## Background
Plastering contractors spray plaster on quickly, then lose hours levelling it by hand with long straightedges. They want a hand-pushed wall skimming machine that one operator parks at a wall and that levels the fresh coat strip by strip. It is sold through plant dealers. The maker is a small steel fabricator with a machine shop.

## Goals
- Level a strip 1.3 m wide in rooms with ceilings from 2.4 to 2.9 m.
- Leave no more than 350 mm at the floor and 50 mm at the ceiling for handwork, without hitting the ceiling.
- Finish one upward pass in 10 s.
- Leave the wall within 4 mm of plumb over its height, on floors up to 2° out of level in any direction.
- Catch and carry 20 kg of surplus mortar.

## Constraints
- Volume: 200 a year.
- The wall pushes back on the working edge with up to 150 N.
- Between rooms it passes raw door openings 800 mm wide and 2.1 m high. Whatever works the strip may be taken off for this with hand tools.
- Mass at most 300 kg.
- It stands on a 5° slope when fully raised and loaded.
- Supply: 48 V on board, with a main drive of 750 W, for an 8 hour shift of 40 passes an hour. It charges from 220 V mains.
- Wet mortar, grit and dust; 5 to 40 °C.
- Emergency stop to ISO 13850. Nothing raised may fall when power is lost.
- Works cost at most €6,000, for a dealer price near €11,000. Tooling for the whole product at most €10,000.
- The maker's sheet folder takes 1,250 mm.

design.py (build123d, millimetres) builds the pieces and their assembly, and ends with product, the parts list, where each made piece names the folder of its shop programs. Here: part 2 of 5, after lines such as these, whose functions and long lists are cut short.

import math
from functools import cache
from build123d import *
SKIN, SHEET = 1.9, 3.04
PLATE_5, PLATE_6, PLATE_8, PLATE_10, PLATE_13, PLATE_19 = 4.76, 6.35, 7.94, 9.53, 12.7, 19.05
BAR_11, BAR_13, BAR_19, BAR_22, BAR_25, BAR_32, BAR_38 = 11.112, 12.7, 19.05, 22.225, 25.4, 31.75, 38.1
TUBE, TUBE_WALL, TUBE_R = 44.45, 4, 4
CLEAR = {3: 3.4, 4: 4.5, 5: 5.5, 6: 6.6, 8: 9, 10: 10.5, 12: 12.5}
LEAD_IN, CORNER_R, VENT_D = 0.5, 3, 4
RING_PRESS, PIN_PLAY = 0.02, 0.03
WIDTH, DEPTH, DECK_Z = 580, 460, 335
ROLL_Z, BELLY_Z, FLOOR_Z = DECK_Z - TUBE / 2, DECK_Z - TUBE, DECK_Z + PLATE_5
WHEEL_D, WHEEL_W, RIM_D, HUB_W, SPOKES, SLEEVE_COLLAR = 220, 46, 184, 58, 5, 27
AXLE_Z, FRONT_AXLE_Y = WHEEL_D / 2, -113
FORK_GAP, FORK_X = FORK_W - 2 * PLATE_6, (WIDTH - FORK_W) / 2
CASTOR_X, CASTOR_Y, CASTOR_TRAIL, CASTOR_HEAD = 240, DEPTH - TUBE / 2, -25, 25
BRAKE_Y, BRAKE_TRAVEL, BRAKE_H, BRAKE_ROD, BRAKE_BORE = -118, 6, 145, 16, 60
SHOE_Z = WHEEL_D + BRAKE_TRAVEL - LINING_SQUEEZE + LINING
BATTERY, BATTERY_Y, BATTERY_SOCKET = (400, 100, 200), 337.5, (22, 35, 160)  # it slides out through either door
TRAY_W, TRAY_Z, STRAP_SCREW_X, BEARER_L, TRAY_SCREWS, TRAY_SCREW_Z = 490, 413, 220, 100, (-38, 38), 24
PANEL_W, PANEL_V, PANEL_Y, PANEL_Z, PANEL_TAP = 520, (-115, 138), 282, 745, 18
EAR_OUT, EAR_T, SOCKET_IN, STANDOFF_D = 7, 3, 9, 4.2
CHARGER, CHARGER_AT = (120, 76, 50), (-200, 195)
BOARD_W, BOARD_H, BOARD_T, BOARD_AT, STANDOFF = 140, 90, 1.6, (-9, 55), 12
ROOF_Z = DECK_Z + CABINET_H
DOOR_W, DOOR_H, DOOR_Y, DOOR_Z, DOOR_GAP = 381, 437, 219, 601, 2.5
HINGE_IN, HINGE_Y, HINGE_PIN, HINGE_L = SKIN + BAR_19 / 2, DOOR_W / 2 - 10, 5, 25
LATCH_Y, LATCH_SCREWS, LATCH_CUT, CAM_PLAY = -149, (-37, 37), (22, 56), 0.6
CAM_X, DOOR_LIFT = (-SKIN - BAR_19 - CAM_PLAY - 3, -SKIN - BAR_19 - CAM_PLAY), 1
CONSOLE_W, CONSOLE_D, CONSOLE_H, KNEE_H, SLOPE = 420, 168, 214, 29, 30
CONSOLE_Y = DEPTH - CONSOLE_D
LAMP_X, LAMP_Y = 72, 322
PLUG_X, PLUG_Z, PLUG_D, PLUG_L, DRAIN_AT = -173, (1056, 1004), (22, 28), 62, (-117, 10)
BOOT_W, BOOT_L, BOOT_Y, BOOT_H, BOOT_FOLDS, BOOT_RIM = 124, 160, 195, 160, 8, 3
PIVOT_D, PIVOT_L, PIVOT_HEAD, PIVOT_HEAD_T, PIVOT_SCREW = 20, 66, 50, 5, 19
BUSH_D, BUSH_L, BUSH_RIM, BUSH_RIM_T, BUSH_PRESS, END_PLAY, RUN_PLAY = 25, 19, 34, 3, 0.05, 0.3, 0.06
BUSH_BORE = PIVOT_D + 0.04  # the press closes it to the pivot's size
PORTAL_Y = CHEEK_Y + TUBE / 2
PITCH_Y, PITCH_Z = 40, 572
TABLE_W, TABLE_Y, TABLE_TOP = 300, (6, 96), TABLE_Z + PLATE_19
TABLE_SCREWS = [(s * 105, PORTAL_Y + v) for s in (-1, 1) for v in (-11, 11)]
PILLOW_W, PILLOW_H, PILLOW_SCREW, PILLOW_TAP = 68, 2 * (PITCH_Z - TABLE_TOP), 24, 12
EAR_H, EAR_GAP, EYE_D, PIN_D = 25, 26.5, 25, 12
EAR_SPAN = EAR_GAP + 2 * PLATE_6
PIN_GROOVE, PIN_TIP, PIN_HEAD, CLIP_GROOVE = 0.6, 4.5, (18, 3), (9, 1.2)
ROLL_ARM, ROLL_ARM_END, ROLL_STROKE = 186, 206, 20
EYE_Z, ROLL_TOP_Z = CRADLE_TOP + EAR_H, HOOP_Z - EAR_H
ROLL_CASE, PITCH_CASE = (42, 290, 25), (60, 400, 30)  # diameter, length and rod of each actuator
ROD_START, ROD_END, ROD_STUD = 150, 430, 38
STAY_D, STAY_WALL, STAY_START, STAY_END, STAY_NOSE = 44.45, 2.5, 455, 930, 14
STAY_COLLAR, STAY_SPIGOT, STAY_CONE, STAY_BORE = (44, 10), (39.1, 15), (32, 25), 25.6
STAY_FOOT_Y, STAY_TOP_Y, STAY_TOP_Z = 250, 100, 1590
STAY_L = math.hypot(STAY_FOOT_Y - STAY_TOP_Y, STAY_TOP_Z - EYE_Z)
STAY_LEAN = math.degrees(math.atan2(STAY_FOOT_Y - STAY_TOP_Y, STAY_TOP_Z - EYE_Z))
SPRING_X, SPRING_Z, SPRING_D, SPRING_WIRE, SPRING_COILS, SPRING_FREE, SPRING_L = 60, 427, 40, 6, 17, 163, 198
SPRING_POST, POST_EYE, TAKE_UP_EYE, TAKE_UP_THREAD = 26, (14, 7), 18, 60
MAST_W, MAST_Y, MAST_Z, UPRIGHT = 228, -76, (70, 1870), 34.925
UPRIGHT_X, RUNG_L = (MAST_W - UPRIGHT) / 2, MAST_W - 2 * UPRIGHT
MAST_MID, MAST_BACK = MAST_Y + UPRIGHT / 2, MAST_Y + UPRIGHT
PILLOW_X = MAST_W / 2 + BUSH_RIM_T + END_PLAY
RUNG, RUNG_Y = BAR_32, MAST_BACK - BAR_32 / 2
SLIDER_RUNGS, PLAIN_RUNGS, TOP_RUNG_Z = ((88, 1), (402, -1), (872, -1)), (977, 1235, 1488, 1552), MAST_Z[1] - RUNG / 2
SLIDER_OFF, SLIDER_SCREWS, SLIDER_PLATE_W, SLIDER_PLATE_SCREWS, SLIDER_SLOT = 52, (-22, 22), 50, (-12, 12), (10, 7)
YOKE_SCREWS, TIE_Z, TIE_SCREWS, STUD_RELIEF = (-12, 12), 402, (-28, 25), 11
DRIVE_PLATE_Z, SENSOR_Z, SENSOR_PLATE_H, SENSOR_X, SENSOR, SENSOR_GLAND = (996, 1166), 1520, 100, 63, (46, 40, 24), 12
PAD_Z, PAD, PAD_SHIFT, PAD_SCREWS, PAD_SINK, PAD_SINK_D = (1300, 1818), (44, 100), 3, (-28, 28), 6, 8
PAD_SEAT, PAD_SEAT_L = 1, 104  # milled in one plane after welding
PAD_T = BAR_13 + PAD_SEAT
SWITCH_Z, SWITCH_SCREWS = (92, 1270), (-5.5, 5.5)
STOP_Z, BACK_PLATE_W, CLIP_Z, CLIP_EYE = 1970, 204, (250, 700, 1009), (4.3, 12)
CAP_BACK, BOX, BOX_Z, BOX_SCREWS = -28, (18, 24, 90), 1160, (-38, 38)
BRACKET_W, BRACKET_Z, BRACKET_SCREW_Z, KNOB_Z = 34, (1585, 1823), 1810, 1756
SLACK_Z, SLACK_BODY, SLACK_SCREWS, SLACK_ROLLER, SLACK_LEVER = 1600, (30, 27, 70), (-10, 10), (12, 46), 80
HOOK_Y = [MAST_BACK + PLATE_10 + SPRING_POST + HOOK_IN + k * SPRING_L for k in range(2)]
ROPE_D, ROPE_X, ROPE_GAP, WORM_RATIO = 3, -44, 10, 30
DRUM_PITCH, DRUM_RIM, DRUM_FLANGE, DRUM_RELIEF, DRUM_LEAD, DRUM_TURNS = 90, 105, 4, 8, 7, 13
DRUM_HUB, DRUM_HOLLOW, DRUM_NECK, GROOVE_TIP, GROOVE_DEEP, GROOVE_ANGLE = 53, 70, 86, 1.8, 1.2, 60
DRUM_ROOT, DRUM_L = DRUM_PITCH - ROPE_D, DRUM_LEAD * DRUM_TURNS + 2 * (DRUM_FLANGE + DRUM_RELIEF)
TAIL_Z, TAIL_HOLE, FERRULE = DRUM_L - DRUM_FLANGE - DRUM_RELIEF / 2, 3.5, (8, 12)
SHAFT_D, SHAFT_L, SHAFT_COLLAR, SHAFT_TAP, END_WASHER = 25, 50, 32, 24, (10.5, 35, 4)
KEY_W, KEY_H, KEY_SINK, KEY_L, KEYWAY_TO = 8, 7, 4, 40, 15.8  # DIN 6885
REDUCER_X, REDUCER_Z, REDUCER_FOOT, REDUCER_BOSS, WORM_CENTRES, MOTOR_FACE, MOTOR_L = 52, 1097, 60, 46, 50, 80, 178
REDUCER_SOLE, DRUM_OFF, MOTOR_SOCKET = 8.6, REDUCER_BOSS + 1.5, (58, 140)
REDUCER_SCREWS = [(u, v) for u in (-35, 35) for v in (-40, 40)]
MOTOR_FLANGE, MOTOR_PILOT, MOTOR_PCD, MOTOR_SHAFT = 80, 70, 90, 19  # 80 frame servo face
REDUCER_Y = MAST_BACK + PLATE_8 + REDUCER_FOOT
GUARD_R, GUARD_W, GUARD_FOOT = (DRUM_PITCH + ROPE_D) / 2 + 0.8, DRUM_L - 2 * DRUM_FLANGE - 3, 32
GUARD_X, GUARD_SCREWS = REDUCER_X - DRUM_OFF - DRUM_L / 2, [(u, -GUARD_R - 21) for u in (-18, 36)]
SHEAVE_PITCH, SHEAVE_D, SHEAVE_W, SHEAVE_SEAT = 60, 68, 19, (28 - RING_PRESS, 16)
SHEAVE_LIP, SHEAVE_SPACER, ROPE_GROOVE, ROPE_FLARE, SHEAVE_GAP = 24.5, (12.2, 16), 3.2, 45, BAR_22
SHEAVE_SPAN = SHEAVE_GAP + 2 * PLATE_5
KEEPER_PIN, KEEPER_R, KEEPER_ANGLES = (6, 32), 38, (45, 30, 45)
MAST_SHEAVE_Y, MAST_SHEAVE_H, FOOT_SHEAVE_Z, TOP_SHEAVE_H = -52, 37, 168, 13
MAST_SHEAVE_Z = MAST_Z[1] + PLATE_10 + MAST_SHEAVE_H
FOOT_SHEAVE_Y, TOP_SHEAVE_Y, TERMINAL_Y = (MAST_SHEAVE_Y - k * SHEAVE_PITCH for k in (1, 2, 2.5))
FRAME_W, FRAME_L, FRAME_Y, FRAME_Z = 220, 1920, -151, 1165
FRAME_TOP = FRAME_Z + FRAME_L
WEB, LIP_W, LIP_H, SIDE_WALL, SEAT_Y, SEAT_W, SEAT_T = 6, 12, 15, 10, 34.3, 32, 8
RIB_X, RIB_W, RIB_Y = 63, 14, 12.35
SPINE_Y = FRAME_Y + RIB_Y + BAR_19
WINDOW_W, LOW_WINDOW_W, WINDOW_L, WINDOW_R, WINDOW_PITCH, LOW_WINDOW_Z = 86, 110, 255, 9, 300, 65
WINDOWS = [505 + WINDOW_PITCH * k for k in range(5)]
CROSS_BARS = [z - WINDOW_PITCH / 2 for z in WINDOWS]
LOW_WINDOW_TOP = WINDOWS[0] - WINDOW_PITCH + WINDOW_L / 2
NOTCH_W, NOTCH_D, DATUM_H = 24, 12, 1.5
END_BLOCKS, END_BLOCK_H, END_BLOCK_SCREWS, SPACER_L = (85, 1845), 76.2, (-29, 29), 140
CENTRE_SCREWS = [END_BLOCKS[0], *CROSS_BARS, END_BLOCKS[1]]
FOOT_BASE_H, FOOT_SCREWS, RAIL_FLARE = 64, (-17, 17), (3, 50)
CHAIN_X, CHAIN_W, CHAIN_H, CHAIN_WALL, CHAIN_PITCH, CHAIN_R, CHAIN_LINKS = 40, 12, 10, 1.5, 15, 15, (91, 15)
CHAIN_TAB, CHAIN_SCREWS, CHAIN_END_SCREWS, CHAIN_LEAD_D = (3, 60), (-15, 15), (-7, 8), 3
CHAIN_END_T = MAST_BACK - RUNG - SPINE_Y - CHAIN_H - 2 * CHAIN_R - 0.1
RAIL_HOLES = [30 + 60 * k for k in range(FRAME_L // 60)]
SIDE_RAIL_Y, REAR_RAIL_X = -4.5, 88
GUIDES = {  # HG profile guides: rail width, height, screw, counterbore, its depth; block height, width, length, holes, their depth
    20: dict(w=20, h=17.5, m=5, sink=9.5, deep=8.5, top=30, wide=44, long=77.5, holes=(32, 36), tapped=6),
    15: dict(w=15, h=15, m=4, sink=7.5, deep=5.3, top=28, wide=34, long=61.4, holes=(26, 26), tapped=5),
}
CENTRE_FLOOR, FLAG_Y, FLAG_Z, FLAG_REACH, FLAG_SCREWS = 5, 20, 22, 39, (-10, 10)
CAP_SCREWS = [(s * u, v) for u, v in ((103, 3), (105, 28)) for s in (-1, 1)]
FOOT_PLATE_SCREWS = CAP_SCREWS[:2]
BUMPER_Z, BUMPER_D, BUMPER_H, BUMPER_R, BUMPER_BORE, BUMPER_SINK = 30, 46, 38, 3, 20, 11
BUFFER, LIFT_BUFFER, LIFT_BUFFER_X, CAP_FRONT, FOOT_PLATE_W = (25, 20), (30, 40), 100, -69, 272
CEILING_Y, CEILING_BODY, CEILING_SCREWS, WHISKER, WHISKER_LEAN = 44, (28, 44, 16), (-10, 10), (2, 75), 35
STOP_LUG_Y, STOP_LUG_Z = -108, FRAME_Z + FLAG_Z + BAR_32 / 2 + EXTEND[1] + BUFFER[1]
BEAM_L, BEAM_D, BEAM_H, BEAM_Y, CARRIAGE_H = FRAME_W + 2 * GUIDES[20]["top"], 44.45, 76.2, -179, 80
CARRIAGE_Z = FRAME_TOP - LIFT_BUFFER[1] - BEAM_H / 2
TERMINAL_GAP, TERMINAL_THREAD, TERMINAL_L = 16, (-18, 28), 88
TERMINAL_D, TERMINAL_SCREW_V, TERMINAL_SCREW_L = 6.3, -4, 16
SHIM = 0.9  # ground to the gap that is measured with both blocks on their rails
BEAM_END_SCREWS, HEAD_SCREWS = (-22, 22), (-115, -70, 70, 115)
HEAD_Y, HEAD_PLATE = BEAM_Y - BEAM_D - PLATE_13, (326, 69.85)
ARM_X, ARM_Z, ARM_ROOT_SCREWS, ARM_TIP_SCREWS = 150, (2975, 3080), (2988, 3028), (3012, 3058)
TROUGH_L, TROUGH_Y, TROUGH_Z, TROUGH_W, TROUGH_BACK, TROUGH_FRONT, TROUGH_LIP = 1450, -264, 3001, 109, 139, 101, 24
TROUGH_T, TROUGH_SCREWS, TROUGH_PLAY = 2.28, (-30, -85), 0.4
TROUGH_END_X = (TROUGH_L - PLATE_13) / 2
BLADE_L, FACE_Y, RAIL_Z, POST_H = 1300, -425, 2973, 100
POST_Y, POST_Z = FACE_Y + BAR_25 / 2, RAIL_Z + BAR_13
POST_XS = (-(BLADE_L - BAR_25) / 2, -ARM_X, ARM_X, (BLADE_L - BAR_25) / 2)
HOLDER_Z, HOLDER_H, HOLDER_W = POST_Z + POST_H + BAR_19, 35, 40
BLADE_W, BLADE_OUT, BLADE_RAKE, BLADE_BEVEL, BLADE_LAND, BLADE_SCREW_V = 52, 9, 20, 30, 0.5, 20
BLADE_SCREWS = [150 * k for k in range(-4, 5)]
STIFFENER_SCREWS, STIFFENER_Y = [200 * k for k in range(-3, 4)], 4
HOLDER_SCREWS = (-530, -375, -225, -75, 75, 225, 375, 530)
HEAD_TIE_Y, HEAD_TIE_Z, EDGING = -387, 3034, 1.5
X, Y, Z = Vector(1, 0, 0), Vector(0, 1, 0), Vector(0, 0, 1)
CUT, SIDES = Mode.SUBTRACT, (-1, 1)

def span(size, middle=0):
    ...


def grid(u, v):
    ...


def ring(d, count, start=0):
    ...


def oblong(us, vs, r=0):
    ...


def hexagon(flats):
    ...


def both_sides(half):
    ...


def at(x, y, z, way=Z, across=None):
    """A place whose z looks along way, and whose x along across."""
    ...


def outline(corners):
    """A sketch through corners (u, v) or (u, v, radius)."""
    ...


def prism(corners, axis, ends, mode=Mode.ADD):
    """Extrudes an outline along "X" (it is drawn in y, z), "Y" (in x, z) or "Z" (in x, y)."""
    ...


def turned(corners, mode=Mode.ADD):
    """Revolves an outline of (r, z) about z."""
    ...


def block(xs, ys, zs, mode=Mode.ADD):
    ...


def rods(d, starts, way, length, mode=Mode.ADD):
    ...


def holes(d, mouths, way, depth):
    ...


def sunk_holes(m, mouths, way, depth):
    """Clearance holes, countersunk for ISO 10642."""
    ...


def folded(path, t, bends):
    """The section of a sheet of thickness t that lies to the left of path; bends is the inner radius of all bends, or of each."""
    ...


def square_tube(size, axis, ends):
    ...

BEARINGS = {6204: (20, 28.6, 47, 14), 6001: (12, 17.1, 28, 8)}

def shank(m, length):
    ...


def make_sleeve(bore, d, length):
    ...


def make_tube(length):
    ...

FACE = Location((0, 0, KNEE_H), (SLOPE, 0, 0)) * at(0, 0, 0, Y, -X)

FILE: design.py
@cache
def make_headed_pin(grip):
    r, (head, high), length, groove = (PIN_D - PIN_PLAY) / 2, PIN_HEAD, grip + PIN_TIP, grip + PIN_GROOVE
    with BuildPart() as p:
        turned([(0, -high), (head / 2, -high), (head / 2, 0), (r, 0), (r, length - LEAD_IN), (r - LEAD_IN, length), (0, length)])
        turned(oblong((CLIP_GROOVE[0] / 2, r), (groove, groove + CLIP_GROOVE[1])), CUT)  # DIN 6799 size 9 groove
    return p.part


def make_clevis_pin():
    return make_headed_pin(EAR_SPAN)


@cache
def make_pivot_pin():
    r = (PIVOT_D - RUN_PLAY) / 2
    with BuildPart() as p:
        turned([(0, -PIVOT_HEAD_T), (PIVOT_HEAD / 2, -PIVOT_HEAD_T), (PIVOT_HEAD / 2, 0), (r, 0), (r, PIVOT_L - 1), (r - 1, PIVOT_L), (0, PIVOT_L)])
        holes(CLEAR[4], [(s * PIVOT_SCREW, 0, 0) for s in SIDES], -Z, PIVOT_HEAD_T)
    return p.part


@cache
def make_pivot_bush():
    bore, r = BUSH_BORE / 2, (BUSH_D + BUSH_PRESS) / 2
    with BuildPart() as p:
        turned([(bore + LEAD_IN, -BUSH_RIM_T), (BUSH_RIM / 2, -BUSH_RIM_T), (BUSH_RIM / 2, 0), (r, 0), (r, BUSH_L - 1), (r - LEAD_IN, BUSH_L), (bore, BUSH_L),
              (bore, LEAD_IN - BUSH_RIM_T)])
    return p.part


@cache
def make_table():
    with BuildPart() as p:
        prism(oblong(span(TABLE_W), TABLE_Y, 4), "Z", (-PLATE_19, 0))
        sunk_holes(8, [(x, y, 0) for x, y in TABLE_SCREWS], -Z, PLATE_19)
        holes(8, [(u, PITCH_Y + v, 0) for u, v in grid(2 * PILLOW_X + BAR_25, 2 * PILLOW_SCREW)], -Z, PLATE_19)
    return p.part


@cache
def make_pillow_block():
    with BuildPart() as p:
        prism(oblong(span(PILLOW_W), span(PILLOW_H), CORNER_R), "Z", (-BAR_25, 0))
        holes(PIVOT_D, [(0, 0, 0)], -Z, BAR_25)
        chamfer(p.edges().filter_by(GeomType.CIRCLE).group_by(SortBy.RADIUS)[-1].sort_by(Axis.Z)[-1], LEAD_IN)
        holes(4, [(0, s * PIVOT_SCREW, 0) for s in SIDES], -Z, PILLOW_TAP)
        holes(CLEAR[8], [(s * PILLOW_SCREW, -PILLOW_H / 2, -BAR_25 / 2) for s in SIDES], Y, PILLOW_H)
    return p.part


@cache
def make_yoke_lug():
    with BuildPart() as p:
        block(span(UPRIGHT), (MAST_BACK - PITCH_Y, TUBE / 2 + 6), span(TUBE))
        holes(BUSH_D, [(-UPRIGHT / 2, 0, 0)], X, UPRIGHT)
        chamfer(p.edges().filter_by(GeomType.CIRCLE), LEAD_IN)
        holes(10, [(0, MAST_BACK - PITCH_Y, v) for v in YOKE_SCREWS], Y, 25)
    return p.part


def make_yoke_tube():
    return make_tube(RUNG_L)


@cache
def make_actuator(d, length, rod):
    """The case of an in-line screw actuator, from its rear eye."""
    r, eye, bore, floor = d / 2, EYE_D / 2, rod / 2 + 0.05, ROD_START - 20
    with BuildPart() as p:
        turned([(0, -14), (eye - 2, -14), (eye, -12), (eye, 22), (r - 1, 22), (r, 23), (r, length - 30), (bore + 3, length), (bore, length), (bore, floor), (0, floor)])
        holes(PIN_D, [(-eye, 0, 0)], X, EYE_D)
    return p.part


@cache
def make_roll_rod():
    eye, length = EYE_D / 2, ROLL_TOP_Z - EYE_Z - ROD_START
    with BuildPart() as p:
        turned([(0, -length), (eye, -length), (eye, 10), (eye - 3, 14), (0, 14)])
        holes(PIN_D, [(-eye, 0, 0)], X, EYE_D)
    return p.part


@cache
def make_pitch_rod():
    r, tip = PITCH_CASE[2] / 2, ROD_END + ROD_STUD
    with BuildPart() as p:
        turned([(0, ROD_START), (r, ROD_START), (r, ROD_END), (8, ROD_END), (8, tip - 1), (7, tip), (0, tip)])
    return p.part


def stay_end(bore, *top):
    """A spigot that is welded into the stay tube, whose end lies at z = 0."""
    r, depth = STAY_SPIGOT[0] / 2, STAY_SPIGOT[1]
    turned([(bore / 2, -depth), (r - 1, -depth), (r, 1 - depth), (r, 0), (STAY_COLLAR[0] / 2, 0), *[(d / 2, z) for d, z in top], (bore / 2, top[-1][1])])


@cache
def make_stay_foot():
    with BuildPart() as p:
        stay_end(16, STAY_COLLAR)
    return p.part


@cache
def make_stay_cone():
    with BuildPart() as p:
        stay_end(STAY_BORE, STAY_COLLAR, STAY_CONE)
    return p.part


def make_stay_tube():
    return make_sleeve(STAY_D - 2 * STAY_WALL, STAY_D, STAY_END - STAY_START)


@cache
def make_stay_eye():
    with BuildPart() as p:
        rods(BAR_25, [(0, 0, STAY_NOSE)], -Z, round(STAY_L + STAY_NOSE - STAY_END + STAY_SPIGOT[1]))
        holes(PIN_D, [(-BAR_25 / 2, 0, 0)], X, BAR_25)
    return p.part


@cache
def make_stay_ear():
    """The origin lies in its eye."""
    root, (low, high) = MAST_BACK + PLATE_8 - STAY_TOP_Y, span(SENSOR_PLATE_H - 10, SENSOR_Z - STAY_TOP_Z)
    with BuildPart() as p:
        prism([(root, low), (17, -14, 14), (17, 22, 14), (root, high)], "Z", span(PLATE_6))
        holes(PIN_D, [(0, 0, -PLATE_6 / 2)], Z, PLATE_6)
    return p.part


@cache
def make_knob():
    with BuildPart() as p:
        turned([*shank(10, 20), (5, 0), (20, 0), (22, 26), (26, 34), (26, 66, 12), (12, 66), (12, 63), (0, 63)])
        holes(8, [(u, v, 28) for u, v in ring(57, 8)], Z, 40)
    return p.part


def spring_eye(height):
    bore, wire = POST_EYE
    rods(wire - 1, [(0, 0, 0)], Z, height - (bore + wire) / 2)
    with Locations(at(0, 0, height, X, Z)):
        Torus((bore + wire) / 2, wire / 2)


@cache
def make_spring_post():
    with BuildPart() as p:
        turned([*shank(8, 9), (4, 0), (0, 0)])
        prism(hexagon(13), "Z", (0, 7.5))
        spring_eye(SPRING_POST)
    return p.part


@cache
def make_take_up_bolt():
    """Its nut draws it up until the collar seats, which gives the spring its stretch."""
    with BuildPart() as p:
        turned([*shank(8, TAKE_UP_THREAD), (4, 0), (8, 0), (8, 3), (0, 3)])
        spring_eye(TAKE_UP_EYE)
    return p.part


def make_preload_spring():
    return make_sleeve(SPRING_D - 2 * SPRING_WIRE, SPRING_D, SPRING_L)


# Lower mast


def upright(s):
    """Bright square bar; heights count from the floor, and s is the side that it stands on."""
    block(span(UPRIGHT), span(UPRIGHT), MAST_Z)
    for z in PAD_Z:
        block(span(UPRIGHT), (-UPRIGHT / 2, PAD_SEAT - UPRIGHT / 2), span(PAD_SEAT_L, z), CUT)
    holes(CLEAR[10], [(0, -UPRIGHT / 2, PITCH_Z + v) for v in YOKE_SCREWS], Y, UPRIGHT)
    holes(CLEAR[6], [(0, -UPRIGHT / 2, TIE_Z + v) for v in TIE_SCREWS], Y, UPRIGHT)
    holes(CLEAR[6], [(0, -UPRIGHT / 2, z + v) for z in PAD_Z for v in PAD_SCREWS], Y, UPRIGHT)
    holes(STUD_RELIEF, [(0, 0, MAST_Z[1])], -Z, 13)
    holes(3, [(s * UPRIGHT / 2, v, SWITCH_Z[0]) for v in SWITCH_SCREWS], X * -s, 11)
    holes(5, [(s * UPRIGHT / 2, 0, z) for z in CLIP_Z], X * -s, 12)


@cache
def make_left_upright():
    with BuildPart() as p:
        upright(-1)
        holes(8, [(0, UPRIGHT / 2, BRACKET_SCREW_Z)], -Y, 18)
        holes(10, [(0, UPRIGHT / 2, KNOB_Z)], -Y, 20)
        holes(4, [(-UPRIGHT / 2, 0, BOX_Z + v) for v in BOX_SCREWS], X, 12)
    return p.part


@cache
def make_right_upright():
    with BuildPart() as p:
        upright(1)
        holes(3, [(UPRIGHT / 2, v, SWITCH_Z[1]) for v in SWITCH_SCREWS], -X, 11)
    return p.part


def rung():
    square_tube(RUNG, "X", span(RUNG_L))
    holes(VENT_D, [(0, 0, -RUNG / 2)], Z, TUBE_WALL)  # weld vent


@cache
def make_rung():
    with BuildPart() as p:
        rung()
    return p.part


@cache
def make_top_rung():
    with BuildPart() as p:
        rung()
        holes(3, [(CHAIN_X, -RUNG / 2, v) for v in CHAIN_END_SCREWS], Y, TUBE_WALL)
    return p.part


@cache
def make_stop_lug():
    with BuildPart() as p:
        block(span(BAR_25), (-BAR_25 / 2, MAST_BACK - STOP_LUG_Y), (0, BAR_25))
        holes(8, [(0, 0, 0)], Z, 18)
    return p.part


@cache
def make_slider_rung():
    with BuildPart() as p:
        block(span(RUNG_L), span(UPRIGHT), span(UPRIGHT))
        holes(6, [(u, -UPRIGHT / 2, 0) for u in SLIDER_PLATE_SCREWS], Y, 17)
    return p.part


@cache
def make_drive_plate():
    with BuildPart() as p:
        prism(oblong(span(BACK_PLATE_W), [z - REDUCER_Z for z in DRIVE_PLATE_Z], 3), "Y", (0, PLATE_8))
        holes(8, [(REDUCER_X + u, 0, v) for u, v in REDUCER_SCREWS], Y, PLATE_8)
        holes(6, [(GUARD_X + u, 0, v) for u, v in GUARD_SCREWS], Y, PLATE_8)
    return p.part


@cache
def make_sensor_plate():
    with BuildPart() as p:
        prism(oblong(span(BACK_PLATE_W), span(SENSOR_PLATE_H), 3), "Y", (0, PLATE_8))
        holes(4, [(SENSOR_X + s * (SENSOR[0] / 2 + EAR_OUT), 0, 0) for s in SIDES], Y, PLATE_8)
    return p.part


@cache
def make_foot_tie():
    with BuildPart() as p:
        prism(oblong(span(MAST_W), span(80), 3), "Y", (0, PLATE_10))
        holes(8, [(s * SPRING_X, 0, SPRING_Z - TIE_Z) for s in SIDES], Y, PLATE_10)
        holes(6, [(s * UPRIGHT_X, 0, v) for s in SIDES for v in TIE_SCREWS], Y, PLATE_10)
    return p.part


@cache
def make_mast_cap():
    with BuildPart() as p:
        prism(oblong(span(MAST_W), (-UPRIGHT / 2, CAP_BACK - MAST_MID), 3), "Z", (0, PLATE_10))
        holes(10, [(s * UPRIGHT_X, 0, 0) for s in SIDES], Z, PLATE_10)
    return p.part


@cache
def make_slider_plate():
    with BuildPart() as p:
        prism(oblong(span(SLIDER_PLATE_W), (-18, 100), 2), "Z", (0, PLATE_10))
        for u in SLIDER_PLATE_SCREWS:  # the centre rail is run over the slider to set it in line, and then the screws are tightened
            prism(oblong(span(SLIDER_SLOT[0], u), span(SLIDER_SLOT[1]), SLIDER_SLOT[1] / 2), "Z", (0, PLATE_10), CUT)
        holes(CLEAR[5], [(0, SLIDER_OFF + v, 0) for v in SLIDER_SCREWS], Z, PLATE_10)
    return p.part


@cache
def make_roller_slider():
    with BuildPart() as p:
        prism(oblong(span(44), span(88), 3), "Z", (0, 10.5))
        for u, v in ((-2, -29), (2, 0), (-2, 29)):
            rods(12, [(u, v, 10.5)], Z, 3)
            rods(25, [(u, v, 13.5)], Z, 10)
            holes(19, [(u, v, 23.5)], -Z, 2)
            rods(10, [(u, v, 21.5)], Z, 2.5)
        holes(5, [(0, v, 0) for v in SLIDER_SCREWS], Z, 9)
    return p.part


@cache
def make_guide_pad():
    offset = UPRIGHT_X - REAR_RAIL_X
    with BuildPart() as p:
        prism(oblong(span(PAD[0], PAD_SHIFT), span(PAD[1]), CORNER_R), "Z", (-PAD_T, 0))
        holes(6, [(offset, v, 0) for v in PAD_SCREWS], -Z, PAD_T)
        with Locations(*grid(*GUIDES[15]["holes"])):
            CounterBoreHole(CLEAR[4] / 2, PAD_SINK_D / 2, PAD_SINK)
    return p.part


def rail_section(size, play=0):
    w, h = GUIDES[size]["w"] / 2 + play, GUIDES[size]["h"]
    return both_sides([(w, 0), (w, 0.3 * h), (w - 2, 0.42 * h), (w - 2, 0.58 * h), (w, 0.7 * h), (w, h - 1.5), (w - 1.5, h + play)])


@cache
def make_profile_rail(size):
    g = GUIDES[size]
    with BuildPart() as p:
        prism(rail_section(size), "Z", (0, FRAME_L))
        with Locations(*(at(0, g["h"], z, Y) for z in RAIL_HOLES)):
            CounterBoreHole(CLEAR[g["m"]] / 2, g["sink"] / 2, g["deep"], g["h"])
    return p.part


@cache
def make_guide_block(size):
    g = GUIDES[size]
    with BuildPart() as p:
        block(span(g["wide"]), (4.5, g["top"]), span(0.65 * g["long"]))
        prism(oblong(span(g["wide"] - 1), (5, g["top"] - 1), 2), "Z", span(g["long"]))
        prism(rail_section(size, 0.05), "Z", span(g["long"]), CUT)
        holes(g["m"], [(u, g["top"], v) for u, v in grid(*g["holes"])], -Y, g["tapped"])
    return p.part


@cache
def make_end_switch():
    with BuildPart() as p:
        prism(oblong((0, 18), span(30), 2), "Y", (-30, 12))
        holes(CLEAR[3], [(0, v, 0) for v in SWITCH_SCREWS], X, 18)
    return p.part


@cache
def make_cable_clip():
    with BuildPart() as p:
        block((0, 2), (-7, CLIP_EYE[1]), span(12))
        rods(8, [(*CLIP_EYE, -6)], Z, 12)
        holes(4.4, [(*CLIP_EYE, -6)], Z, 12)
        holes(CLEAR[5], [(0, 0, 0)], X, 2)
    return p.part


@cache
def make_junction_box():
    with BuildPart() as p:
        prism(oblong(span(BOX[1]), span(BOX[2]), 4), "X", (-BOX[0], 0))
        holes(CLEAR[4], [(0, 0, v) for v in BOX_SCREWS], -X, BOX[0])
    return p.part


@cache
def make_switch_bracket():
    with BuildPart() as p:
        prism(oblong(span(BRACKET_W), BRACKET_Z, 3), "Y", (0, PLATE_10))
        holes(CLEAR[8], [(0, 0, BRACKET_SCREW_Z)], Y, PLATE_10)
        holes(CLEAR[10], [(0, 0, KNOB_Z)], Y, PLATE_10)
        holes(CLEAR[12], [(0, 0, PAD_Z[1] + PAD_SCREWS[0])], Y, PLATE_10)  # over the head of a pad screw
        holes(4, [(u, 0, SLACK_Z) for u in SLACK_SCREWS], Y, PLATE_10)
    return p.part


@cache
def make_slack_switch():
    (w, d, h), (roller, length) = SLACK_BODY, SLACK_ROLLER
    low, high = REDUCER_Y - DRUM_PITCH / 2, MAST_SHEAVE_Y + SHEAVE_PITCH / 2
    rope = low + (high - low) * (SLACK_Z + SLACK_LEVER - REDUCER_Z) / (MAST_SHEAVE_Z - REDUCER_Z)
    y, near = rope + (ROPE_D + roller) / 2 - MAST_BACK - PLATE_10, UPRIGHT_X + ROPE_X - length / 2
    with BuildPart() as p:
        prism(oblong(span(w), (-10, h - 10), 3), "Y", (0, d))
        prism(oblong(span(12, y), (h - 28, SLACK_LEVER + 6), 6), "X", (w / 2, w / 2 + 6))
        rods(6, [(w / 2, y, SLACK_LEVER)], X, near)
        rods(roller, [(near, y, SLACK_LEVER)], X, length)
        holes(CLEAR[4], [(u, 0, 0) for u in SLACK_SCREWS], Y, d)
    return p.part


# Winch and sheaves


@cache
def make_drum():
    """Two left-hand grooves take the ropes in one layer; each tail passes through the wall to a ferrule."""
    root, rim, crest, first = DRUM_ROOT / 2, DRUM_RIM / 2, DRUM_ROOT / 2 + GROOVE_DEEP, DRUM_FLANGE + DRUM_RELIEF
    mouth = GROOVE_TIP / 2 + (GROOVE_DEEP + 0.1) * math.tan(math.radians(GROOVE_ANGLE / 2))
    flange = [(0, 0), (rim, 0), (rim, DRUM_FLANGE), (DRUM_NECK / 2, DRUM_FLANGE), (DRUM_NECK / 2, first), (0, first)]
    with BuildPart() as groove:
        with BuildLine() as path:
            Helix(DRUM_LEAD, DRUM_LEAD, root, lefthand=True)  # the groove has a threading tool's straight flanks
        sweep(Plane.XZ * outline([(root, -GROOVE_TIP / 2), (crest + 0.1, -mouth), (crest + 0.1, mouth), (root, GROOVE_TIP / 2)]), path=path.line, is_frenet=True)
    with BuildPart() as p:
        rods(2 * crest, [(0, 0, first)], Z, DRUM_LEAD * DRUM_TURNS)
        add([Pos(0, 0, first + (k + 0.5) * DRUM_LEAD / 2) * groove.part for k in range(-3, 2 * DRUM_TURNS + 1)], mode=CUT)
        turned(flange)
        turned([(r, DRUM_L - z) for r, z in flange])
        turned([(0, 0), (SHAFT_D / 2 + LEAD_IN, 0), (SHAFT_D / 2, LEAD_IN), (SHAFT_D / 2, DRUM_HUB), (DRUM_HOLLOW / 2, DRUM_HUB), (DRUM_HOLLOW / 2, DRUM_L), (0, DRUM_L)], CUT)
        block((0, KEYWAY_TO), span(KEY_W), (0, DRUM_HUB), CUT)
        holes(TAIL_HOLE, [(0, -rim, TAIL_Z)], Y, DRUM_RIM)
    return p.part


@cache
def make_rope_ferrule():
    """With the stub of rope that lies in the drum's wall."""
    d, length = FERRULE
    seat = math.sqrt(DRUM_HOLLOW**2 - d**2) / 2
    with BuildPart() as p:
        turned([(0, seat - length), (d / 2, seat - length), (d / 2, seat), (ROPE_D / 2, seat), (ROPE_D / 2, DRUM_PITCH / 2), (0, DRUM_PITCH / 2)])
    return p.part


@cache
def make_drum_guard():
    """It lies less than a rope's thickness over the drum's ridges, so that a slack rope can't leave its groove."""
    path = [(-REDUCER_FOOT, -GUARD_R - GUARD_FOOT), (-REDUCER_FOOT, -GUARD_R), (GUARD_R, -GUARD_R), (GUARD_R, GUARD_R), (-DRUM_PITCH / 2 + 6, GUARD_R)]
    with BuildPart() as p:
        prism(folded(path[::-1], SHEET, (GUARD_R - 4, GUARD_R - 4, SHEET)), "X", span(GUARD_W))
        holes(CLEAR[6], [(u, -REDUCER_FOOT, v) for u, v in GUARD_SCREWS], Y, SHEET)
    return p.part


@cache
def make_sheave():
    """Its grooves are flared as in ISO 16625, so that a rope which runs in aslant clears the rim."""
    r, root, half, (seat, width) = SHEAVE_D / 2, (SHEAVE_PITCH - ROPE_D) / 2, SHEAVE_W / 2, SHEAVE_SEAT
    bed, flank = ROPE_GROOVE / 2, math.radians(ROPE_FLARE / 2)
    apex = root + bed - bed / math.sin(flank)
    mouth = 2 * (r + 1 - apex) * math.tan(flank)
    with BuildPart() as p:
        turned([(SHEAVE_LIP / 2, -half), (r, -half), (r, half), (seat / 2 + LEAD_IN, half), (seat / 2, half - LEAD_IN), (seat / 2, -width / 2),
                (SHEAVE_LIP / 2, -width / 2)])
        for z in span(ROPE_GAP):
            turned([(apex, z, bed), (r + 1, z - mouth / 2), (r + 1, z + mouth / 2)], CUT)
    return p.part


def make_sheave_spacer():
    return make_sleeve(*SHEAVE_SPACER, round((SHEAVE_GAP - SHEAVE_SEAT[1]) / 2 - END_PLAY, 1))


def make_sheave_pin():
    return make_headed_pin(SHEAVE_SPAN)


def keepers(angle):
    """Two pins stand across the roped half of a sheave, a third of a rope's thickness off its rim."""
    return [(s * KEEPER_R * math.sin(math.radians(angle)), KEEPER_R * math.cos(math.radians(angle))) for s in SIDES]


def sheave_cheek(corners, angle):
    """The origin lies on the sheave's axis, and y looks toward the middle of the ropes' wrap."""
    prism(corners, "Z", span(PLATE_5))
    holes(PIN_D, [(0, 0, -PLATE_5 / 2)], Z, PLATE_5)
    holes(KEEPER_PIN[0], [(u, v, -PLATE_5 / 2) for u, v in keepers(angle)], Z, PLATE_5)


@cache
def make_mast_cheek():
    r = SHEAVE_D / 2
    with BuildPart() as p:
        sheave_cheek(both_sides([(20, -MAST_SHEAVE_H), (r, 10, 10), (r, r, 7)]), KEEPER_ANGLES[0])
    return p.part


@cache
def make_foot_cheek():
    low, foot, back = SHEAVE_D / 2 + 7, FOOT_SHEAVE_Z - END_BLOCKS[0] + FOOT_BASE_H / 2, SPINE_Y + BAR_19 - FOOT_SHEAVE_Y
    with BuildPart() as p:
        sheave_cheek([(14, -16, 10), (25, 20, 10), (25, low, 10), (back, foot), (back - 13, foot), (back - 13, low, 3), (-25, low, 6), (-25, 20, 10), (-14, -16, 10)],
                     KEEPER_ANGLES[1])
    return p.part


@cache
def make_foot_base():
    with BuildPart() as p:
        block(span(SHEAVE_GAP), (0, BAR_19), span(FOOT_BASE_H))
        holes(CLEAR[8], [(0, 0, v) for v in FOOT_SCREWS], Y, BAR_19)
    return p.part


@cache
def make_top_cheek():
    r = SHEAVE_D / 2
    with BuildPart() as p:
        sheave_cheek(both_sides([(r + 8, -TOP_SHEAVE_H), (r, r, 7)]), KEEPER_ANGLES[2])
    return p.part


@cache
def make_reducer():
    with BuildPart() as p:
        prism(oblong((-REDUCER_FOOT, 84), span(120), 10), "X", span(86))
        for v in (-20, 0, 20):
            block(span(60), (79, 84), span(10, v), CUT)
        for u, v in REDUCER_SCREWS:
            prism(oblong(sorted((0.78 * u, 2 * u)), span(16, v), 5), "Y", (REDUCER_SOLE - REDUCER_FOOT, 84), CUT)
        rods(62, [(-REDUCER_BOSS, 0, 0)], X, 2 * REDUCER_BOSS)
        rods(62, [(0, WORM_CENTRES, 60)], Z, 10)
        prism(oblong(span(MOTOR_FLANGE), span(MOTOR_FLANGE, WORM_CENTRES), 6), "Z", (MOTOR_FACE - 12, MOTOR_FACE))
        holes(SHAFT_COLLAR + 0.1, [(-REDUCER_BOSS, 0, 0)], X, 2 * REDUCER_BOSS)
        holes(MOTOR_PILOT, [(0, WORM_CENTRES, MOTOR_FACE)], -Z, 4)
        holes(30.1, [(0, WORM_CENTRES, MOTOR_FACE)], -Z, MOTOR_FACE + 40)
        holes(72, [(-12.1, 0, 0)], X, 24.2)
        holes(6, [(u, WORM_CENTRES + v, MOTOR_FACE) for u, v in ring(MOTOR_PCD, 4, 45)], -Z, 12)
        holes(CLEAR[8], [(u, -REDUCER_FOOT, v) for u, v in REDUCER_SCREWS], Y, REDUCER_SOLE)
    return p.part


@cache
def make_reducer_output():
    """The origin lies on the shoulder that the drum bears on."""
    r, key = SHAFT_D / 2, SHAFT_D / 2 - KEY_SINK
    with BuildPart() as p:
        rods(SHAFT_COLLAR, [(0, 0, 0)], -Z, DRUM_OFF + REDUCER_BOSS)
        rods(69, [(0, 0, -DRUM_OFF - 12)], Z, 24)
        turned([(0, 0), (r, 0), (r, SHAFT_L - LEAD_IN), (r - LEAD_IN, SHAFT_L), (0, SHAFT_L)])
        prism(oblong(span(KEY_W), span(KEY_L, SHAFT_L / 2), KEY_W / 2), "X", (key, key + KEY_H))
        holes(10, [(0, 0, SHAFT_L)], -Z, SHAFT_TAP)
    return p.part


def motor_stub(mode):
    rods(MOTOR_SHAFT, [(0, 0, 0)], -Z, 35, mode)
    block((0, 12), span(6), (-35, -5), mode)


@cache
def make_reducer_worm():
    with BuildPart() as p:
        rods(30, [(0, 0, -5)], -Z, MOTOR_FACE + 34.9)
        motor_stub(CUT)
    return p.part

@cache
def make_motor():
    with BuildPart() as p:
        prism(oblong(span(MOTOR_FLANGE), span(MOTOR_FLANGE), 6), "Z", (0, MOTOR_L))
        for u, v in grid(MOTOR_FLANGE, MOTOR_FLANGE):
            prism(oblong(span(30, u), span(30, v), 6), "Z", (9, MOTOR_L), CUT)
        chamfer(p.faces().sort_by(Axis.Z)[-1].edges(), 2)
        block((-MOTOR_SOCKET[0], -MOTOR_FLANGE / 2), span(26), span(26, MOTOR_SOCKET[1]))
        rods(MOTOR_PILOT - 0.04, [(0, 0, 0)], -Z, 3)
        holes(MOTOR_SHAFT + 0.1, [(0, 0, -3)], Z, 103.1)
        holes(CLEAR[6], [(u, v, 0) for u, v in ring(MOTOR_PCD, 4, 45)], Z, 9)
    return p.part


@cache
def make_motor_shaft():
    with BuildPart() as p:
        rods(MOTOR_SHAFT, [(0, 0, 0)], Z, 100)
        motor_stub(Mode.ADD)
    return p.part


# Sliding frame

EDGE, DATUM_X = FRAME_W / 2, REAR_RAIL_X - GUIDES[15]["w"] / 2
RIB_SCREWS = [(s * RIB_X, z) for s in SIDES for z in CROSS_BARS + [z + v for z in END_BLOCKS for v in END_BLOCK_SCREWS]]


def frame_section(stock=0):
    """The four rail seats are milled from so much stock, the rear ones up to a datum edge."""
    side = SIDE_RAIL_Y + GUIDES[20]["w"] / 2
    land = [(EDGE + stock, -LIP_H), (EDGE + stock, side), (EDGE, side + stock)] if stock else [(EDGE, -LIP_H)]
    seat = [(EDGE, SEAT_Y + stock), (DATUM_X + stock, SEAT_Y + stock), (DATUM_X + stock, SEAT_Y + DATUM_H), (EDGE - SEAT_W, SEAT_Y + DATUM_H)]
    rib = [(RIB_X + RIB_W / 2, WEB), (RIB_X + RIB_W / 2, RIB_Y), (RIB_X - RIB_W / 2, RIB_Y), (RIB_X - RIB_W / 2, WEB)]
    return both_sides([(EDGE - LIP_W, 0), (EDGE - LIP_W, -LIP_H), *land, *seat, (EDGE - SEAT_W, SEAT_Y - SEAT_T), (EDGE - SIDE_WALL, SEAT_Y - SEAT_T),
                       (EDGE - SIDE_WALL, WEB), *rib])


@cache
def make_sliding_frame():
    with BuildPart() as p:
        prism(frame_section(), "Z", (0, FRAME_L))
        prism(oblong(span(LOW_WINDOW_W), (LOW_WINDOW_Z, LOW_WINDOW_TOP), WINDOW_R), "Y", (0, WEB), CUT)
        for z in WINDOWS:
            prism(oblong(span(WINDOW_W), span(WINDOW_L, z), WINDOW_R), "Y", (0, WEB), CUT)
        prism(oblong(span(NOTCH_W, ROPE_X), span(2 * NOTCH_D, FRAME_L), WINDOW_R), "Y", (0, WEB), CUT)
        for s in SIDES:
            holes(5, [(s * EDGE, SIDE_RAIL_Y, z) for z in RAIL_HOLES], X * -s, LIP_W)
            holes(6, [(s * EDGE, FLAG_Y, FLAG_Z + v) for v in FLAG_SCREWS], X * -s, SIDE_WALL)
        holes(4, [(s * REAR_RAIL_X, SEAT_Y, z) for s in SIDES for z in RAIL_HOLES], -Y, SEAT_T)
        holes(5, [(x, RIB_Y, z) for x, z in RIB_SCREWS], -Y, RIB_Y)
        holes(5, [(u, v, FRAME_L) for u, v in CAP_SCREWS], -Z, 16)
        holes(5, [(u, v, 0) for u, v in FOOT_PLATE_SCREWS], Z, 16)
        holes(CLEAR[8], [(0, 0, BUMPER_Z)], Y, WEB)
    return p.part


@cache
def make_spacer():
    with BuildPart() as p:
        block(span(SPACER_L), (-BAR_19, 0), span(BAR_25))
        holes(CLEAR[5], [(s * RIB_X, 0, 0) for s in SIDES], -Y, BAR_19)
        holes(5, [(0, 0, 0)], -Y, BAR_19)
    return p.part


@cache
def make_end_block():
    with BuildPart() as p:
        block(span(SPACER_L), (-BAR_19, 0), span(END_BLOCK_H))
        holes(CLEAR[5], [(s * RIB_X, 0, v) for s in SIDES for v in END_BLOCK_SCREWS], -Y, BAR_19)
        holes(5, [(0, 0, 0), *[(CHAIN_X, 0, v) for v in CHAIN_SCREWS]], -Y, BAR_19)
        holes(8, [(ROPE_X, 0, v) for v in FOOT_SCREWS], -Y, BAR_19)
    return p.part


@cache
def make_centre_rail():
    track, foot, (flare, run) = 14.6, 5, RAIL_FLARE
    with BuildPart() as p:
        prism(both_sides([(23.5, 0), (23.5, 22, 2), (track, 22), (track, 10), (17, 8), (17, CENTRE_FLOOR)]), "Z", (foot, END_BLOCKS[1] + END_BLOCK_H / 2))
        prism(both_sides([(track + flare, foot), (track, foot + run)]), "Y", (CENTRE_FLOOR, 22), CUT)  # leads the rollers in
        holes(CLEAR[5], [(0, 0, z) for z in CENTRE_SCREWS], Y, CENTRE_FLOOR)
    return p.part


@cache
def make_cable_chain():
    """The origin lies in its upper tab."""
    y, r, top = CHAIN_H / 2, CHAIN_R, -CHAIN_TAB[1] / 2
    bend = top - CHAIN_LINKS[0] * CHAIN_PITCH
    links = [(0, y + 2 * r * leg, bend + CHAIN_PITCH * (k + 0.5)) for leg, count in enumerate(CHAIN_LINKS) for k in range(count)]
    with BuildPart() as p:
        with BuildLine(Plane.YZ) as path:
            Line((y, top), (y, bend))
            CenterArc((y + r, bend), r, 180, 180)
            Line((y + 2 * r, bend), (y + 2 * r, bend + CHAIN_LINKS[1] * CHAIN_PITCH))
        sweep(Plane.XY.offset(top) * outline(oblong(span(CHAIN_W), (0, CHAIN_H))), path=path.line)
        with Locations(*links):
            Box(CHAIN_W - 2 * CHAIN_WALL, CHAIN_H, CHAIN_PITCH / 2, mode=CUT)
        block(span(CHAIN_W), (0, CHAIN_TAB[0]), span(CHAIN_TAB[1]))
        holes(CLEAR[5], [(0, 0, v) for v in CHAIN_SCREWS], Y, CHAIN_TAB[0])
    return p.part


@cache
def make_chain_end():
    back = -CHAIN_END_T
    with BuildPart() as p:
        block(span(CHAIN_W + 4), (back, 0), (-34, 15))
        block(span(CHAIN_W + 4), (back - CHAIN_H, back), (-34, -14))
        block(span(CHAIN_W + 0.2), (back - CHAIN_H, back), (-34, -14), CUT)
        sunk_holes(3, [(0, back, v) for v in CHAIN_END_SCREWS], Y, -back)
    return p.part


@cache
def make_ceiling_switch():
    """Its whisker stands higher than the blade."""
    (w, length, h), lean = CEILING_BODY, Z.rotate(Axis.X, -WHISKER_LEAN)
    root = (0, length / 2 - 8, h - 4)
    with BuildPart() as p:
        prism(oblong(span(w), span(length), 3), "Z", (0, h))
        rods(10, [root], lean, 20)
        rods(WHISKER[0], [root], lean, WHISKER[1])
        holes(CLEAR[4], [(u, 0, 0) for u in CEILING_SCREWS], Z, h)
    return p.part


@cache
def make_foot_plate():
    with BuildPart() as p:
        prism(oblong(span(FOOT_PLATE_W), span(2 * LIP_H), 3), "Z", (-SHEET, 0))
        holes(CLEAR[5], [(u, v, 0) for u, v in FOOT_PLATE_SCREWS], -Z, SHEET)
    return p.part


@cache
def make_frame_cap():
    ear_y, ear_x, side = MAST_MID - FRAME_Y, span(30, UPRIGHT_X), FOOT_PLATE_W / 2
    with BuildPart() as p:
        prism(both_sides([(LIFT_BUFFER_X + 20, CAP_FRONT, 8), (side, -LIP_H, 8), (side, 20, 4), (ear_x[1], 45, 8), (ear_x[1], ear_y + 16, 8), (ear_x[0], ear_y + 16, 8),
                          (ear_x[0], 40, 8), (25, 40, 8), (18, 68, 8)]), "Z", (0, PLATE_10))
        prism(oblong(span(SHEAVE_GAP, ROPE_X), span(SHEAVE_D + 4, TOP_SHEAVE_Y - FRAME_Y), 2), "Z", (0, PLATE_10), CUT)
        holes(CLEAR[5], [(u, v, 0) for u, v in CAP_SCREWS], Z, PLATE_10)
        holes(8, [(s * u, v, 0) for s in SIDES for u, v in ((UPRIGHT_X, ear_y), (LIFT_BUFFER_X, TERMINAL_Y - FRAME_Y))], Z, PLATE_10)
        holes(4, [(u, CEILING_Y, 0) for u in CEILING_SCREWS], Z, PLATE_10)
    return p.part


@cache
def make_buffer(d, high):
    with BuildPart() as p:
        turned([*shank(8, 10), (4, 0), (d / 2, 0), (d / 2, high, 2), (0, high)])
    return p.part


@cache
def make_bumper():
    with BuildPart() as p:
        turned([(0, 0), (BUMPER_D / 2, 0), (BUMPER_D / 2, BUMPER_H, BUMPER_R), (0, BUMPER_H)])
        holes(BUMPER_BORE, [(0, 0, 0)], Z, BUMPER_H)
    return p.part


def make_bumper_collar():
    return make_sleeve(CLEAR[8], BUMPER_BORE, BUMPER_H - BUMPER_SINK)  # the screw clamps it to the web


@cache
def make_switch_flag():
    with BuildPart() as p:
        block((0, BAR_25), (-8, FLAG_REACH), span(BAR_32))
        holes(CLEAR[6], [(0, 0, v) for v in FLAG_SCREWS], X, BAR_25)
    return p.part


# Carriage and head


@cache
def make_carriage_cheek():
    beam = BEAM_Y - BEAM_D / 2 - FRAME_Y - SIDE_RAIL_Y
    with BuildPart() as p:
        prism(oblong((beam - BEAM_D / 2, 25), span(CARRIAGE_H), 2), "X", span(PLATE_13))
        holes(CLEAR[5], [(-PLATE_13 / 2, u, v) for u, v in grid(*GUIDES[20]["holes"])], X, PLATE_13)
        holes(CLEAR[8], [(-PLATE_13 / 2, beam, v) for v in BEAM_END_SCREWS], X, PLATE_13)
    return p.part


@cache
def make_carriage_beam():
    with BuildPart() as p:
        block(span(BEAM_L - 2 * SHIM), (-BEAM_D, 0), span(BEAM_H))
        for s in SIDES:
            holes(8, [(s * (BEAM_L / 2 - SHIM), -BEAM_D / 2, v) for v in BEAM_END_SCREWS], X * -s, 24)
        holes(8, [(x, -BEAM_D, 0) for x in HEAD_SCREWS], Y, 24)
        holes(CLEAR[6], [(x, TERMINAL_Y - BEAM_Y, BEAM_H / 2) for x in span(TERMINAL_GAP, ROPE_X)], -Z, BEAM_H)
        holes(5, [(x, -BEAM_D, TERMINAL_SCREW_V) for x in span(TERMINAL_GAP, ROPE_X)], Y, BEAM_D + TERMINAL_Y - BEAM_Y)
    return p.part


@cache
def make_shim():
    with BuildPart() as p:
        block(span(SHIM), span(BEAM_D), span(BEAM_H))
        holes(CLEAR[8], [(-SHIM / 2, 0, v) for v in BEAM_END_SCREWS], X, SHIM)
    return p.part


@cache
def make_rope_terminal():
    """The origin lies where its nut bears; the nuts are set until both ropes are equally taut, and a set screw keeps it from untwisting."""
    tip, neck = TERMINAL_THREAD
    with BuildPart() as p:
        turned([*shank(6, -tip), (3, neck), (TERMINAL_D / 2, neck), (TERMINAL_D / 2, TERMINAL_L - 3), (2, TERMINAL_L), (0, TERMINAL_L)])
        for s in SIDES:
            block((s * 2.5, s * 4), span(8), (TERMINAL_L - 11, TERMINAL_L - 4), CUT)
    return p.part


@cache
def make_head_plate():
    with BuildPart() as p:
        block(span(HEAD_PLATE[0]), (0, BAR_13), span(HEAD_PLATE[1]))
        holes(CLEAR[8], [(x, 0, 0) for x in HEAD_SCREWS], Y, BAR_13)
        sunk_holes(6, [(s * ARM_X, BAR_13, z - CARRIAGE_Z) for s in SIDES for z in ARM_ROOT_SCREWS], -Y, BAR_13)
    return p.part


@cache
def make_head_arm():
    """The origin lies under the trough's rear wall."""
    root, tip, front = HEAD_Y - TROUGH_Y, FACE_Y + BAR_25 - TROUGH_Y, -TROUGH_W - 2
    low, high, shoulder = ARM_Z[0] - TROUGH_Z, ARM_Z[1] - TROUGH_Z, CARRIAGE_Z + HEAD_PLATE[1] / 2 - TROUGH_Z
    with BuildPart() as p:
        prism([(root, low), (root, shoulder), (2, shoulder, 3), (2, 0, 3), (front, 0, 3), (front, high, 3), (tip, high), (tip, low)], "X", span(PLATE_13))
        for z, depth in zip(ARM_ROOT_SCREWS, (24, root - 2)):
            holes(6, [(0, root, z - TROUGH_Z)], -Y, depth)
        holes(6, [(0, tip, z - TROUGH_Z) for z in ARM_TIP_SCREWS], Y, front - tip)
        holes(5, [(0, v, 0) for v in TROUGH_SCREWS], -Z, 14)
        holes(CLEAR[6], [(-PLATE_13 / 2, HEAD_TIE_Y - TROUGH_Y, HEAD_TIE_Z - TROUGH_Z)], X, PLATE_13)
    return p.part


@cache
def make_head_tie():
    half = ARM_X - PLATE_13 / 2
    with BuildPart() as p:
        block(span(2 * half), span(BAR_19), span(BAR_32))
        for s in SIDES:
            holes(6, [(s * half, 0, 0)], X * -s, 18)
    return p.part


@cache
def make_right_trough():
    path = [(-TROUGH_W - TROUGH_LIP, TROUGH_FRONT), (-TROUGH_W, TROUGH_FRONT), (-TROUGH_W, 0), (0, 0), (0, TROUGH_BACK)]
    with BuildPart() as p:
        prism(folded(path, TROUGH_T, TROUGH_T), "X", (0, TROUGH_L / 2))  # two halves, butt welded and ground flush, for a 1250 brake
        holes(CLEAR[5], [(x, v, 0) for x in (ARM_X, TROUGH_END_X) for v in TROUGH_SCREWS], Z, TROUGH_T)
    return p.part


@cache
def make_left_trough():
    right = make_right_trough()
    with BuildPart() as p:
        mirror(right, Plane.YZ)
    return p.part


@cache
def make_trough_end():
    """It is screwed on from below, and lifts out for scraping."""
    front, back, top = TROUGH_T + TROUGH_PLAY - TROUGH_W, -TROUGH_T - TROUGH_PLAY, TROUGH_FRONT + TROUGH_T
    with BuildPart() as p:
        prism([(front, top), (front, TROUGH_T, CORNER_R), (back, TROUGH_T, CORNER_R), (back, top)], "X", span(PLATE_13))
        holes(5, [(0, v, TROUGH_T) for v in TROUGH_SCREWS], Z, 14)
    return p.part


@cache
def make_bottom_rail():
    with BuildPart() as p:
        block(span(BLADE_L), span(BAR_25), (0, BAR_13))
        sunk_holes(6, [(x, 0, 0) for x in POST_XS], Z, BAR_13)
        holes(6, [(x, STIFFENER_Y, 0) for x in STIFFENER_SCREWS], Z, BAR_13)
    return p.part


@cache
def make_stiffening_bar():
    with BuildPart() as p:
        block(span(BLADE_L), (-BAR_25 / 2, BAR_38 - BAR_25 / 2), (-BAR_13, 0))
        holes(CLEAR[6], [(x, STIFFENER_Y, 0) for x in STIFFENER_SCREWS], -Z, BAR_13)
    return p.part


def head_post(width):
    block(span(width), span(BAR_25), (0, POST_H))
    holes(6, [(0, 0, 0)], Z, 18)
    holes(6, [(0, 0, POST_H)], -Z, 18)


@cache
def make_end_post():
    with BuildPart() as p:
        head_post(BAR_25)
    return p.part


@cache
def make_middle_post():
    with BuildPart() as p:
        head_post(BAR_38)
        sunk_holes(6, [(0, -BAR_25 / 2, z - POST_Z) for z in ARM_TIP_SCREWS], Y, BAR_25)
    return p.part


@cache
def make_top_bar():
    with BuildPart() as p:
        block(span(BLADE_L), span(BAR_25), (-BAR_19, 0))
        sunk_holes(6, [(x, 0, 0) for x in POST_XS], -Z, BAR_19)
        holes(CLEAR[5], [(x, 0, 0) for x in HOLDER_SCREWS], -Z, BAR_19)
    return p.part


HOLDER_BACK = HOLDER_H - HOLDER_W * math.tan(math.radians(BLADE_RAKE))
HOLDER_SECTION = [(0, 0), (BAR_25, 0), (HOLDER_W, HOLDER_BACK - 7), (HOLDER_W, HOLDER_BACK), (0, HOLDER_H)]
BLADE_SEAT = Location((0, 0, HOLDER_H), (-BLADE_RAKE, 0, 0))


@cache
def make_blade_holder():
    with BuildPart() as p:
        prism(HOLDER_SECTION, "X", span(BLADE_L))
        holes(5, [(x, BAR_25 / 2, 0) for x in HOLDER_SCREWS], Z, 16)
        holes(5, [(BLADE_SEAT * Pos(x, BLADE_SCREW_V)).position for x in BLADE_SCREWS], -Plane(BLADE_SEAT).z_dir, 14)
    return p.part


@cache
def make_blade():
    bevel = (SHEET - BLADE_LAND) / math.tan(math.radians(BLADE_BEVEL))
    with BuildPart() as p:
        prism([(-BLADE_OUT, 0), (BLADE_W - BLADE_OUT, 0), (BLADE_W - BLADE_OUT, SHEET), (bevel - BLADE_OUT, SHEET), (-BLADE_OUT, BLADE_LAND)], "X", span(BLADE_L))
        holes(CLEAR[5], [(x, BLADE_SCREW_V, 0) for x in BLADE_SCREWS], Z, SHEET)
    return p.part


@cache
def make_edging(width, height):
    with BuildPart() as p:
        block(span(width), (-EDGING, 0), (0, height))
    return p.part


def make_top_edging():
    return make_edging(BLADE_L - 16, 17)


def make_bottom_edging():
    return make_edging(BLADE_L - 16, 11)


def make_end_edging():
    return make_edging(18, POST_H - 4)


def make_middle_edging():
    return make_edging(11, POST_H - 4)


# Places

FLIP, HALF_TURN = Rot(180, 0, 0), Rot(0, 0, 180)
ENDS = (Location(), FLIP)
CASTORS = [Pos(s * CASTOR_X, CASTOR_Y, BELLY_Z) for s in SIDES]
WHEELS = [at(s * x, y, AXLE_Z, X * s) for x, y in ((FORK_X, FRONT_AXLE_Y), (CASTOR_X, CASTOR_Y + CASTOR_TRAIL)) for s in SIDES]
WHEEL_BEARINGS = [wheel * side * Pos(0, 0, HUB_W / 2 - BEARINGS[6204][3]) for wheel in WHEELS for side in ENDS]
BRAKES, SHOES = ([Pos(s * FORK_X, BRAKE_Y, z) for s in SIDES] for z in (DECK_Z, SHOE_Z))
TRAY, CHARGER_PLACE = Pos(0, BATTERY_Y, TRAY_Z), at(*CHARGER_AT, FLOOR_Z, Z, Y)
PANEL = at(0, PANEL_Y, PANEL_Z, Y, -X)
BOARD = PANEL * Pos(*BOARD_AT, STANDOFF - PLATE_6)
DOORS = [Location((s * WIDTH / 2, DOOR_Y, DOOR_Z), (0, 90 - 90 * s, 0)) for s in SIDES]
HINGES = [door * at(-HINGE_IN, HINGE_Y, s * DOOR_H / 2, Z * s, X) for door in DOORS for s in SIDES]
KNUCKLES = [hinge * Pos(0, 0, 1 + DOOR_LIFT * (hinge.position.Z > DOOR_Z)) for hinge in HINGES]
LATCHES = [door * Pos(0, LATCH_Y) for door in DOORS]
CONSOLE, BACK = Pos(0, DEPTH, ROOF_Z), Pos(0, CONSOLE_Y, ROOF_Z + CONSOLE_H / 2)
DESK = CONSOLE * FACE
LAMPS = [Pos(s * LAMP_X, LAMP_Y, ROOF_Z + CONSOLE_H) for s in SIDES]
PLUGS = [at(PLUG_X, CONSOLE_Y - SKIN, z, -Y) for z in PLUG_Z]
PLUG_CAP = at(PLUG_X + 30, CONSOLE_Y - 14, PLUG_Z[1] - 39, X - Z)
BOOT = Pos(0, BOOT_Y, ROOF_Z)
STAY = Location((0, STAY_FOOT_Y, EYE_Z), (STAY_LEAN, 0, 0))
EYES = [  # roll actuator foot and top, stay foot and top
    at(ROLL_ARM, PORTAL_Y, EYE_Z, Y, -X), at(ROLL_ARM, PORTAL_Y, ROLL_TOP_Z, Y, X), at(0, STAY_FOOT_Y, EYE_Z, X, Y), at(0, STAY_TOP_Y, STAY_TOP_Z, X, Y),
]
SPRINGS = [at(s * SPRING_X, HOOK_Y[0], SPRING_Z, Y, X) for s in SIDES]
PIVOTS = [at(0, 0, ROLL_Z, Y, X), at(0, DEPTH, ROLL_Z, -Y, X), *[at(s * (PILLOW_X + BAR_25), PITCH_Y, PITCH_Z, X * -s, Z) for s in SIDES]]
SLIDERS = [at(0, MAST_Y, z, -Y, X * s) for z, s in SLIDER_RUNGS]
PADS = [at(s * REAR_RAIL_X, MAST_Y + PAD_SEAT, z, Y, X * s) for s in SIDES for z in PAD_Z]
TILT_SENSOR = at(SENSOR_X, MAST_BACK + PLATE_8, SENSOR_Z, Y, -X)
FLANKS = [Rot(0, 90 - 90 * s, 0) for s in SIDES]
END_SWITCHES = [Pos(0, MAST_MID, z) * flank * Pos(MAST_W / 2, 0) for z, flanks in zip(SWITCH_Z, (FLANKS, FLANKS[1:])) for flank in flanks]
CLIPS = [Pos(0, MAST_MID, z) * flank * Pos(MAST_W / 2, 0) for flank in FLANKS for z in CLIP_Z]
FLAGS = [Pos(0, FRAME_Y + FLAG_Y, FRAME_Z + FLAG_Z) * flank * Pos(EDGE, 0) for flank in FLANKS]
STOP_LUGS = [Pos(s * (MAST_W + BAR_25) / 2, STOP_LUG_Y, STOP_LUG_Z) for s in SIDES]
JUNCTION, SLACK = Pos(-MAST_W / 2, MAST_MID, BOX_Z), Pos(-UPRIGHT_X, MAST_BACK + PLATE_10, SLACK_Z)
DRUM, GUARD = at(REDUCER_X - DRUM_OFF, REDUCER_Y, REDUCER_Z, -X, -Y), Pos(GUARD_X, REDUCER_Y, REDUCER_Z)
SHEAVES = [  # on the mast's top, at the frame's foot and on the frame's top
    at(ROPE_X, MAST_SHEAVE_Y, MAST_SHEAVE_Z, -X, -Y), at(ROPE_X, FOOT_SHEAVE_Y, FRAME_Z + FOOT_SHEAVE_Z, -X, Y),
    at(ROPE_X, TOP_SHEAVE_Y, FRAME_TOP + PLATE_10 + TOP_SHEAVE_H, -X, -Y),
]
SHEAVE_BEARINGS = [sheave * Pos(0, 0, z) for sheave in SHEAVES for z in (-SHEAVE_SEAT[1] / 2, 0)]
CHAIN, CHAIN_END = Pos(CHAIN_X, SPINE_Y, FRAME_Z + END_BLOCKS[1]), Pos(CHAIN_X, MAST_BACK - RUNG, TOP_RUNG_Z)
CEILING = Pos(0, FRAME_Y + CEILING_Y, FRAME_TOP + PLATE_10)
TERMINALS = [Pos(x, TERMINAL_Y, CARRIAGE_Z - BEAM_H / 2) for x in reversed(span(TERMINAL_GAP, ROPE_X))]
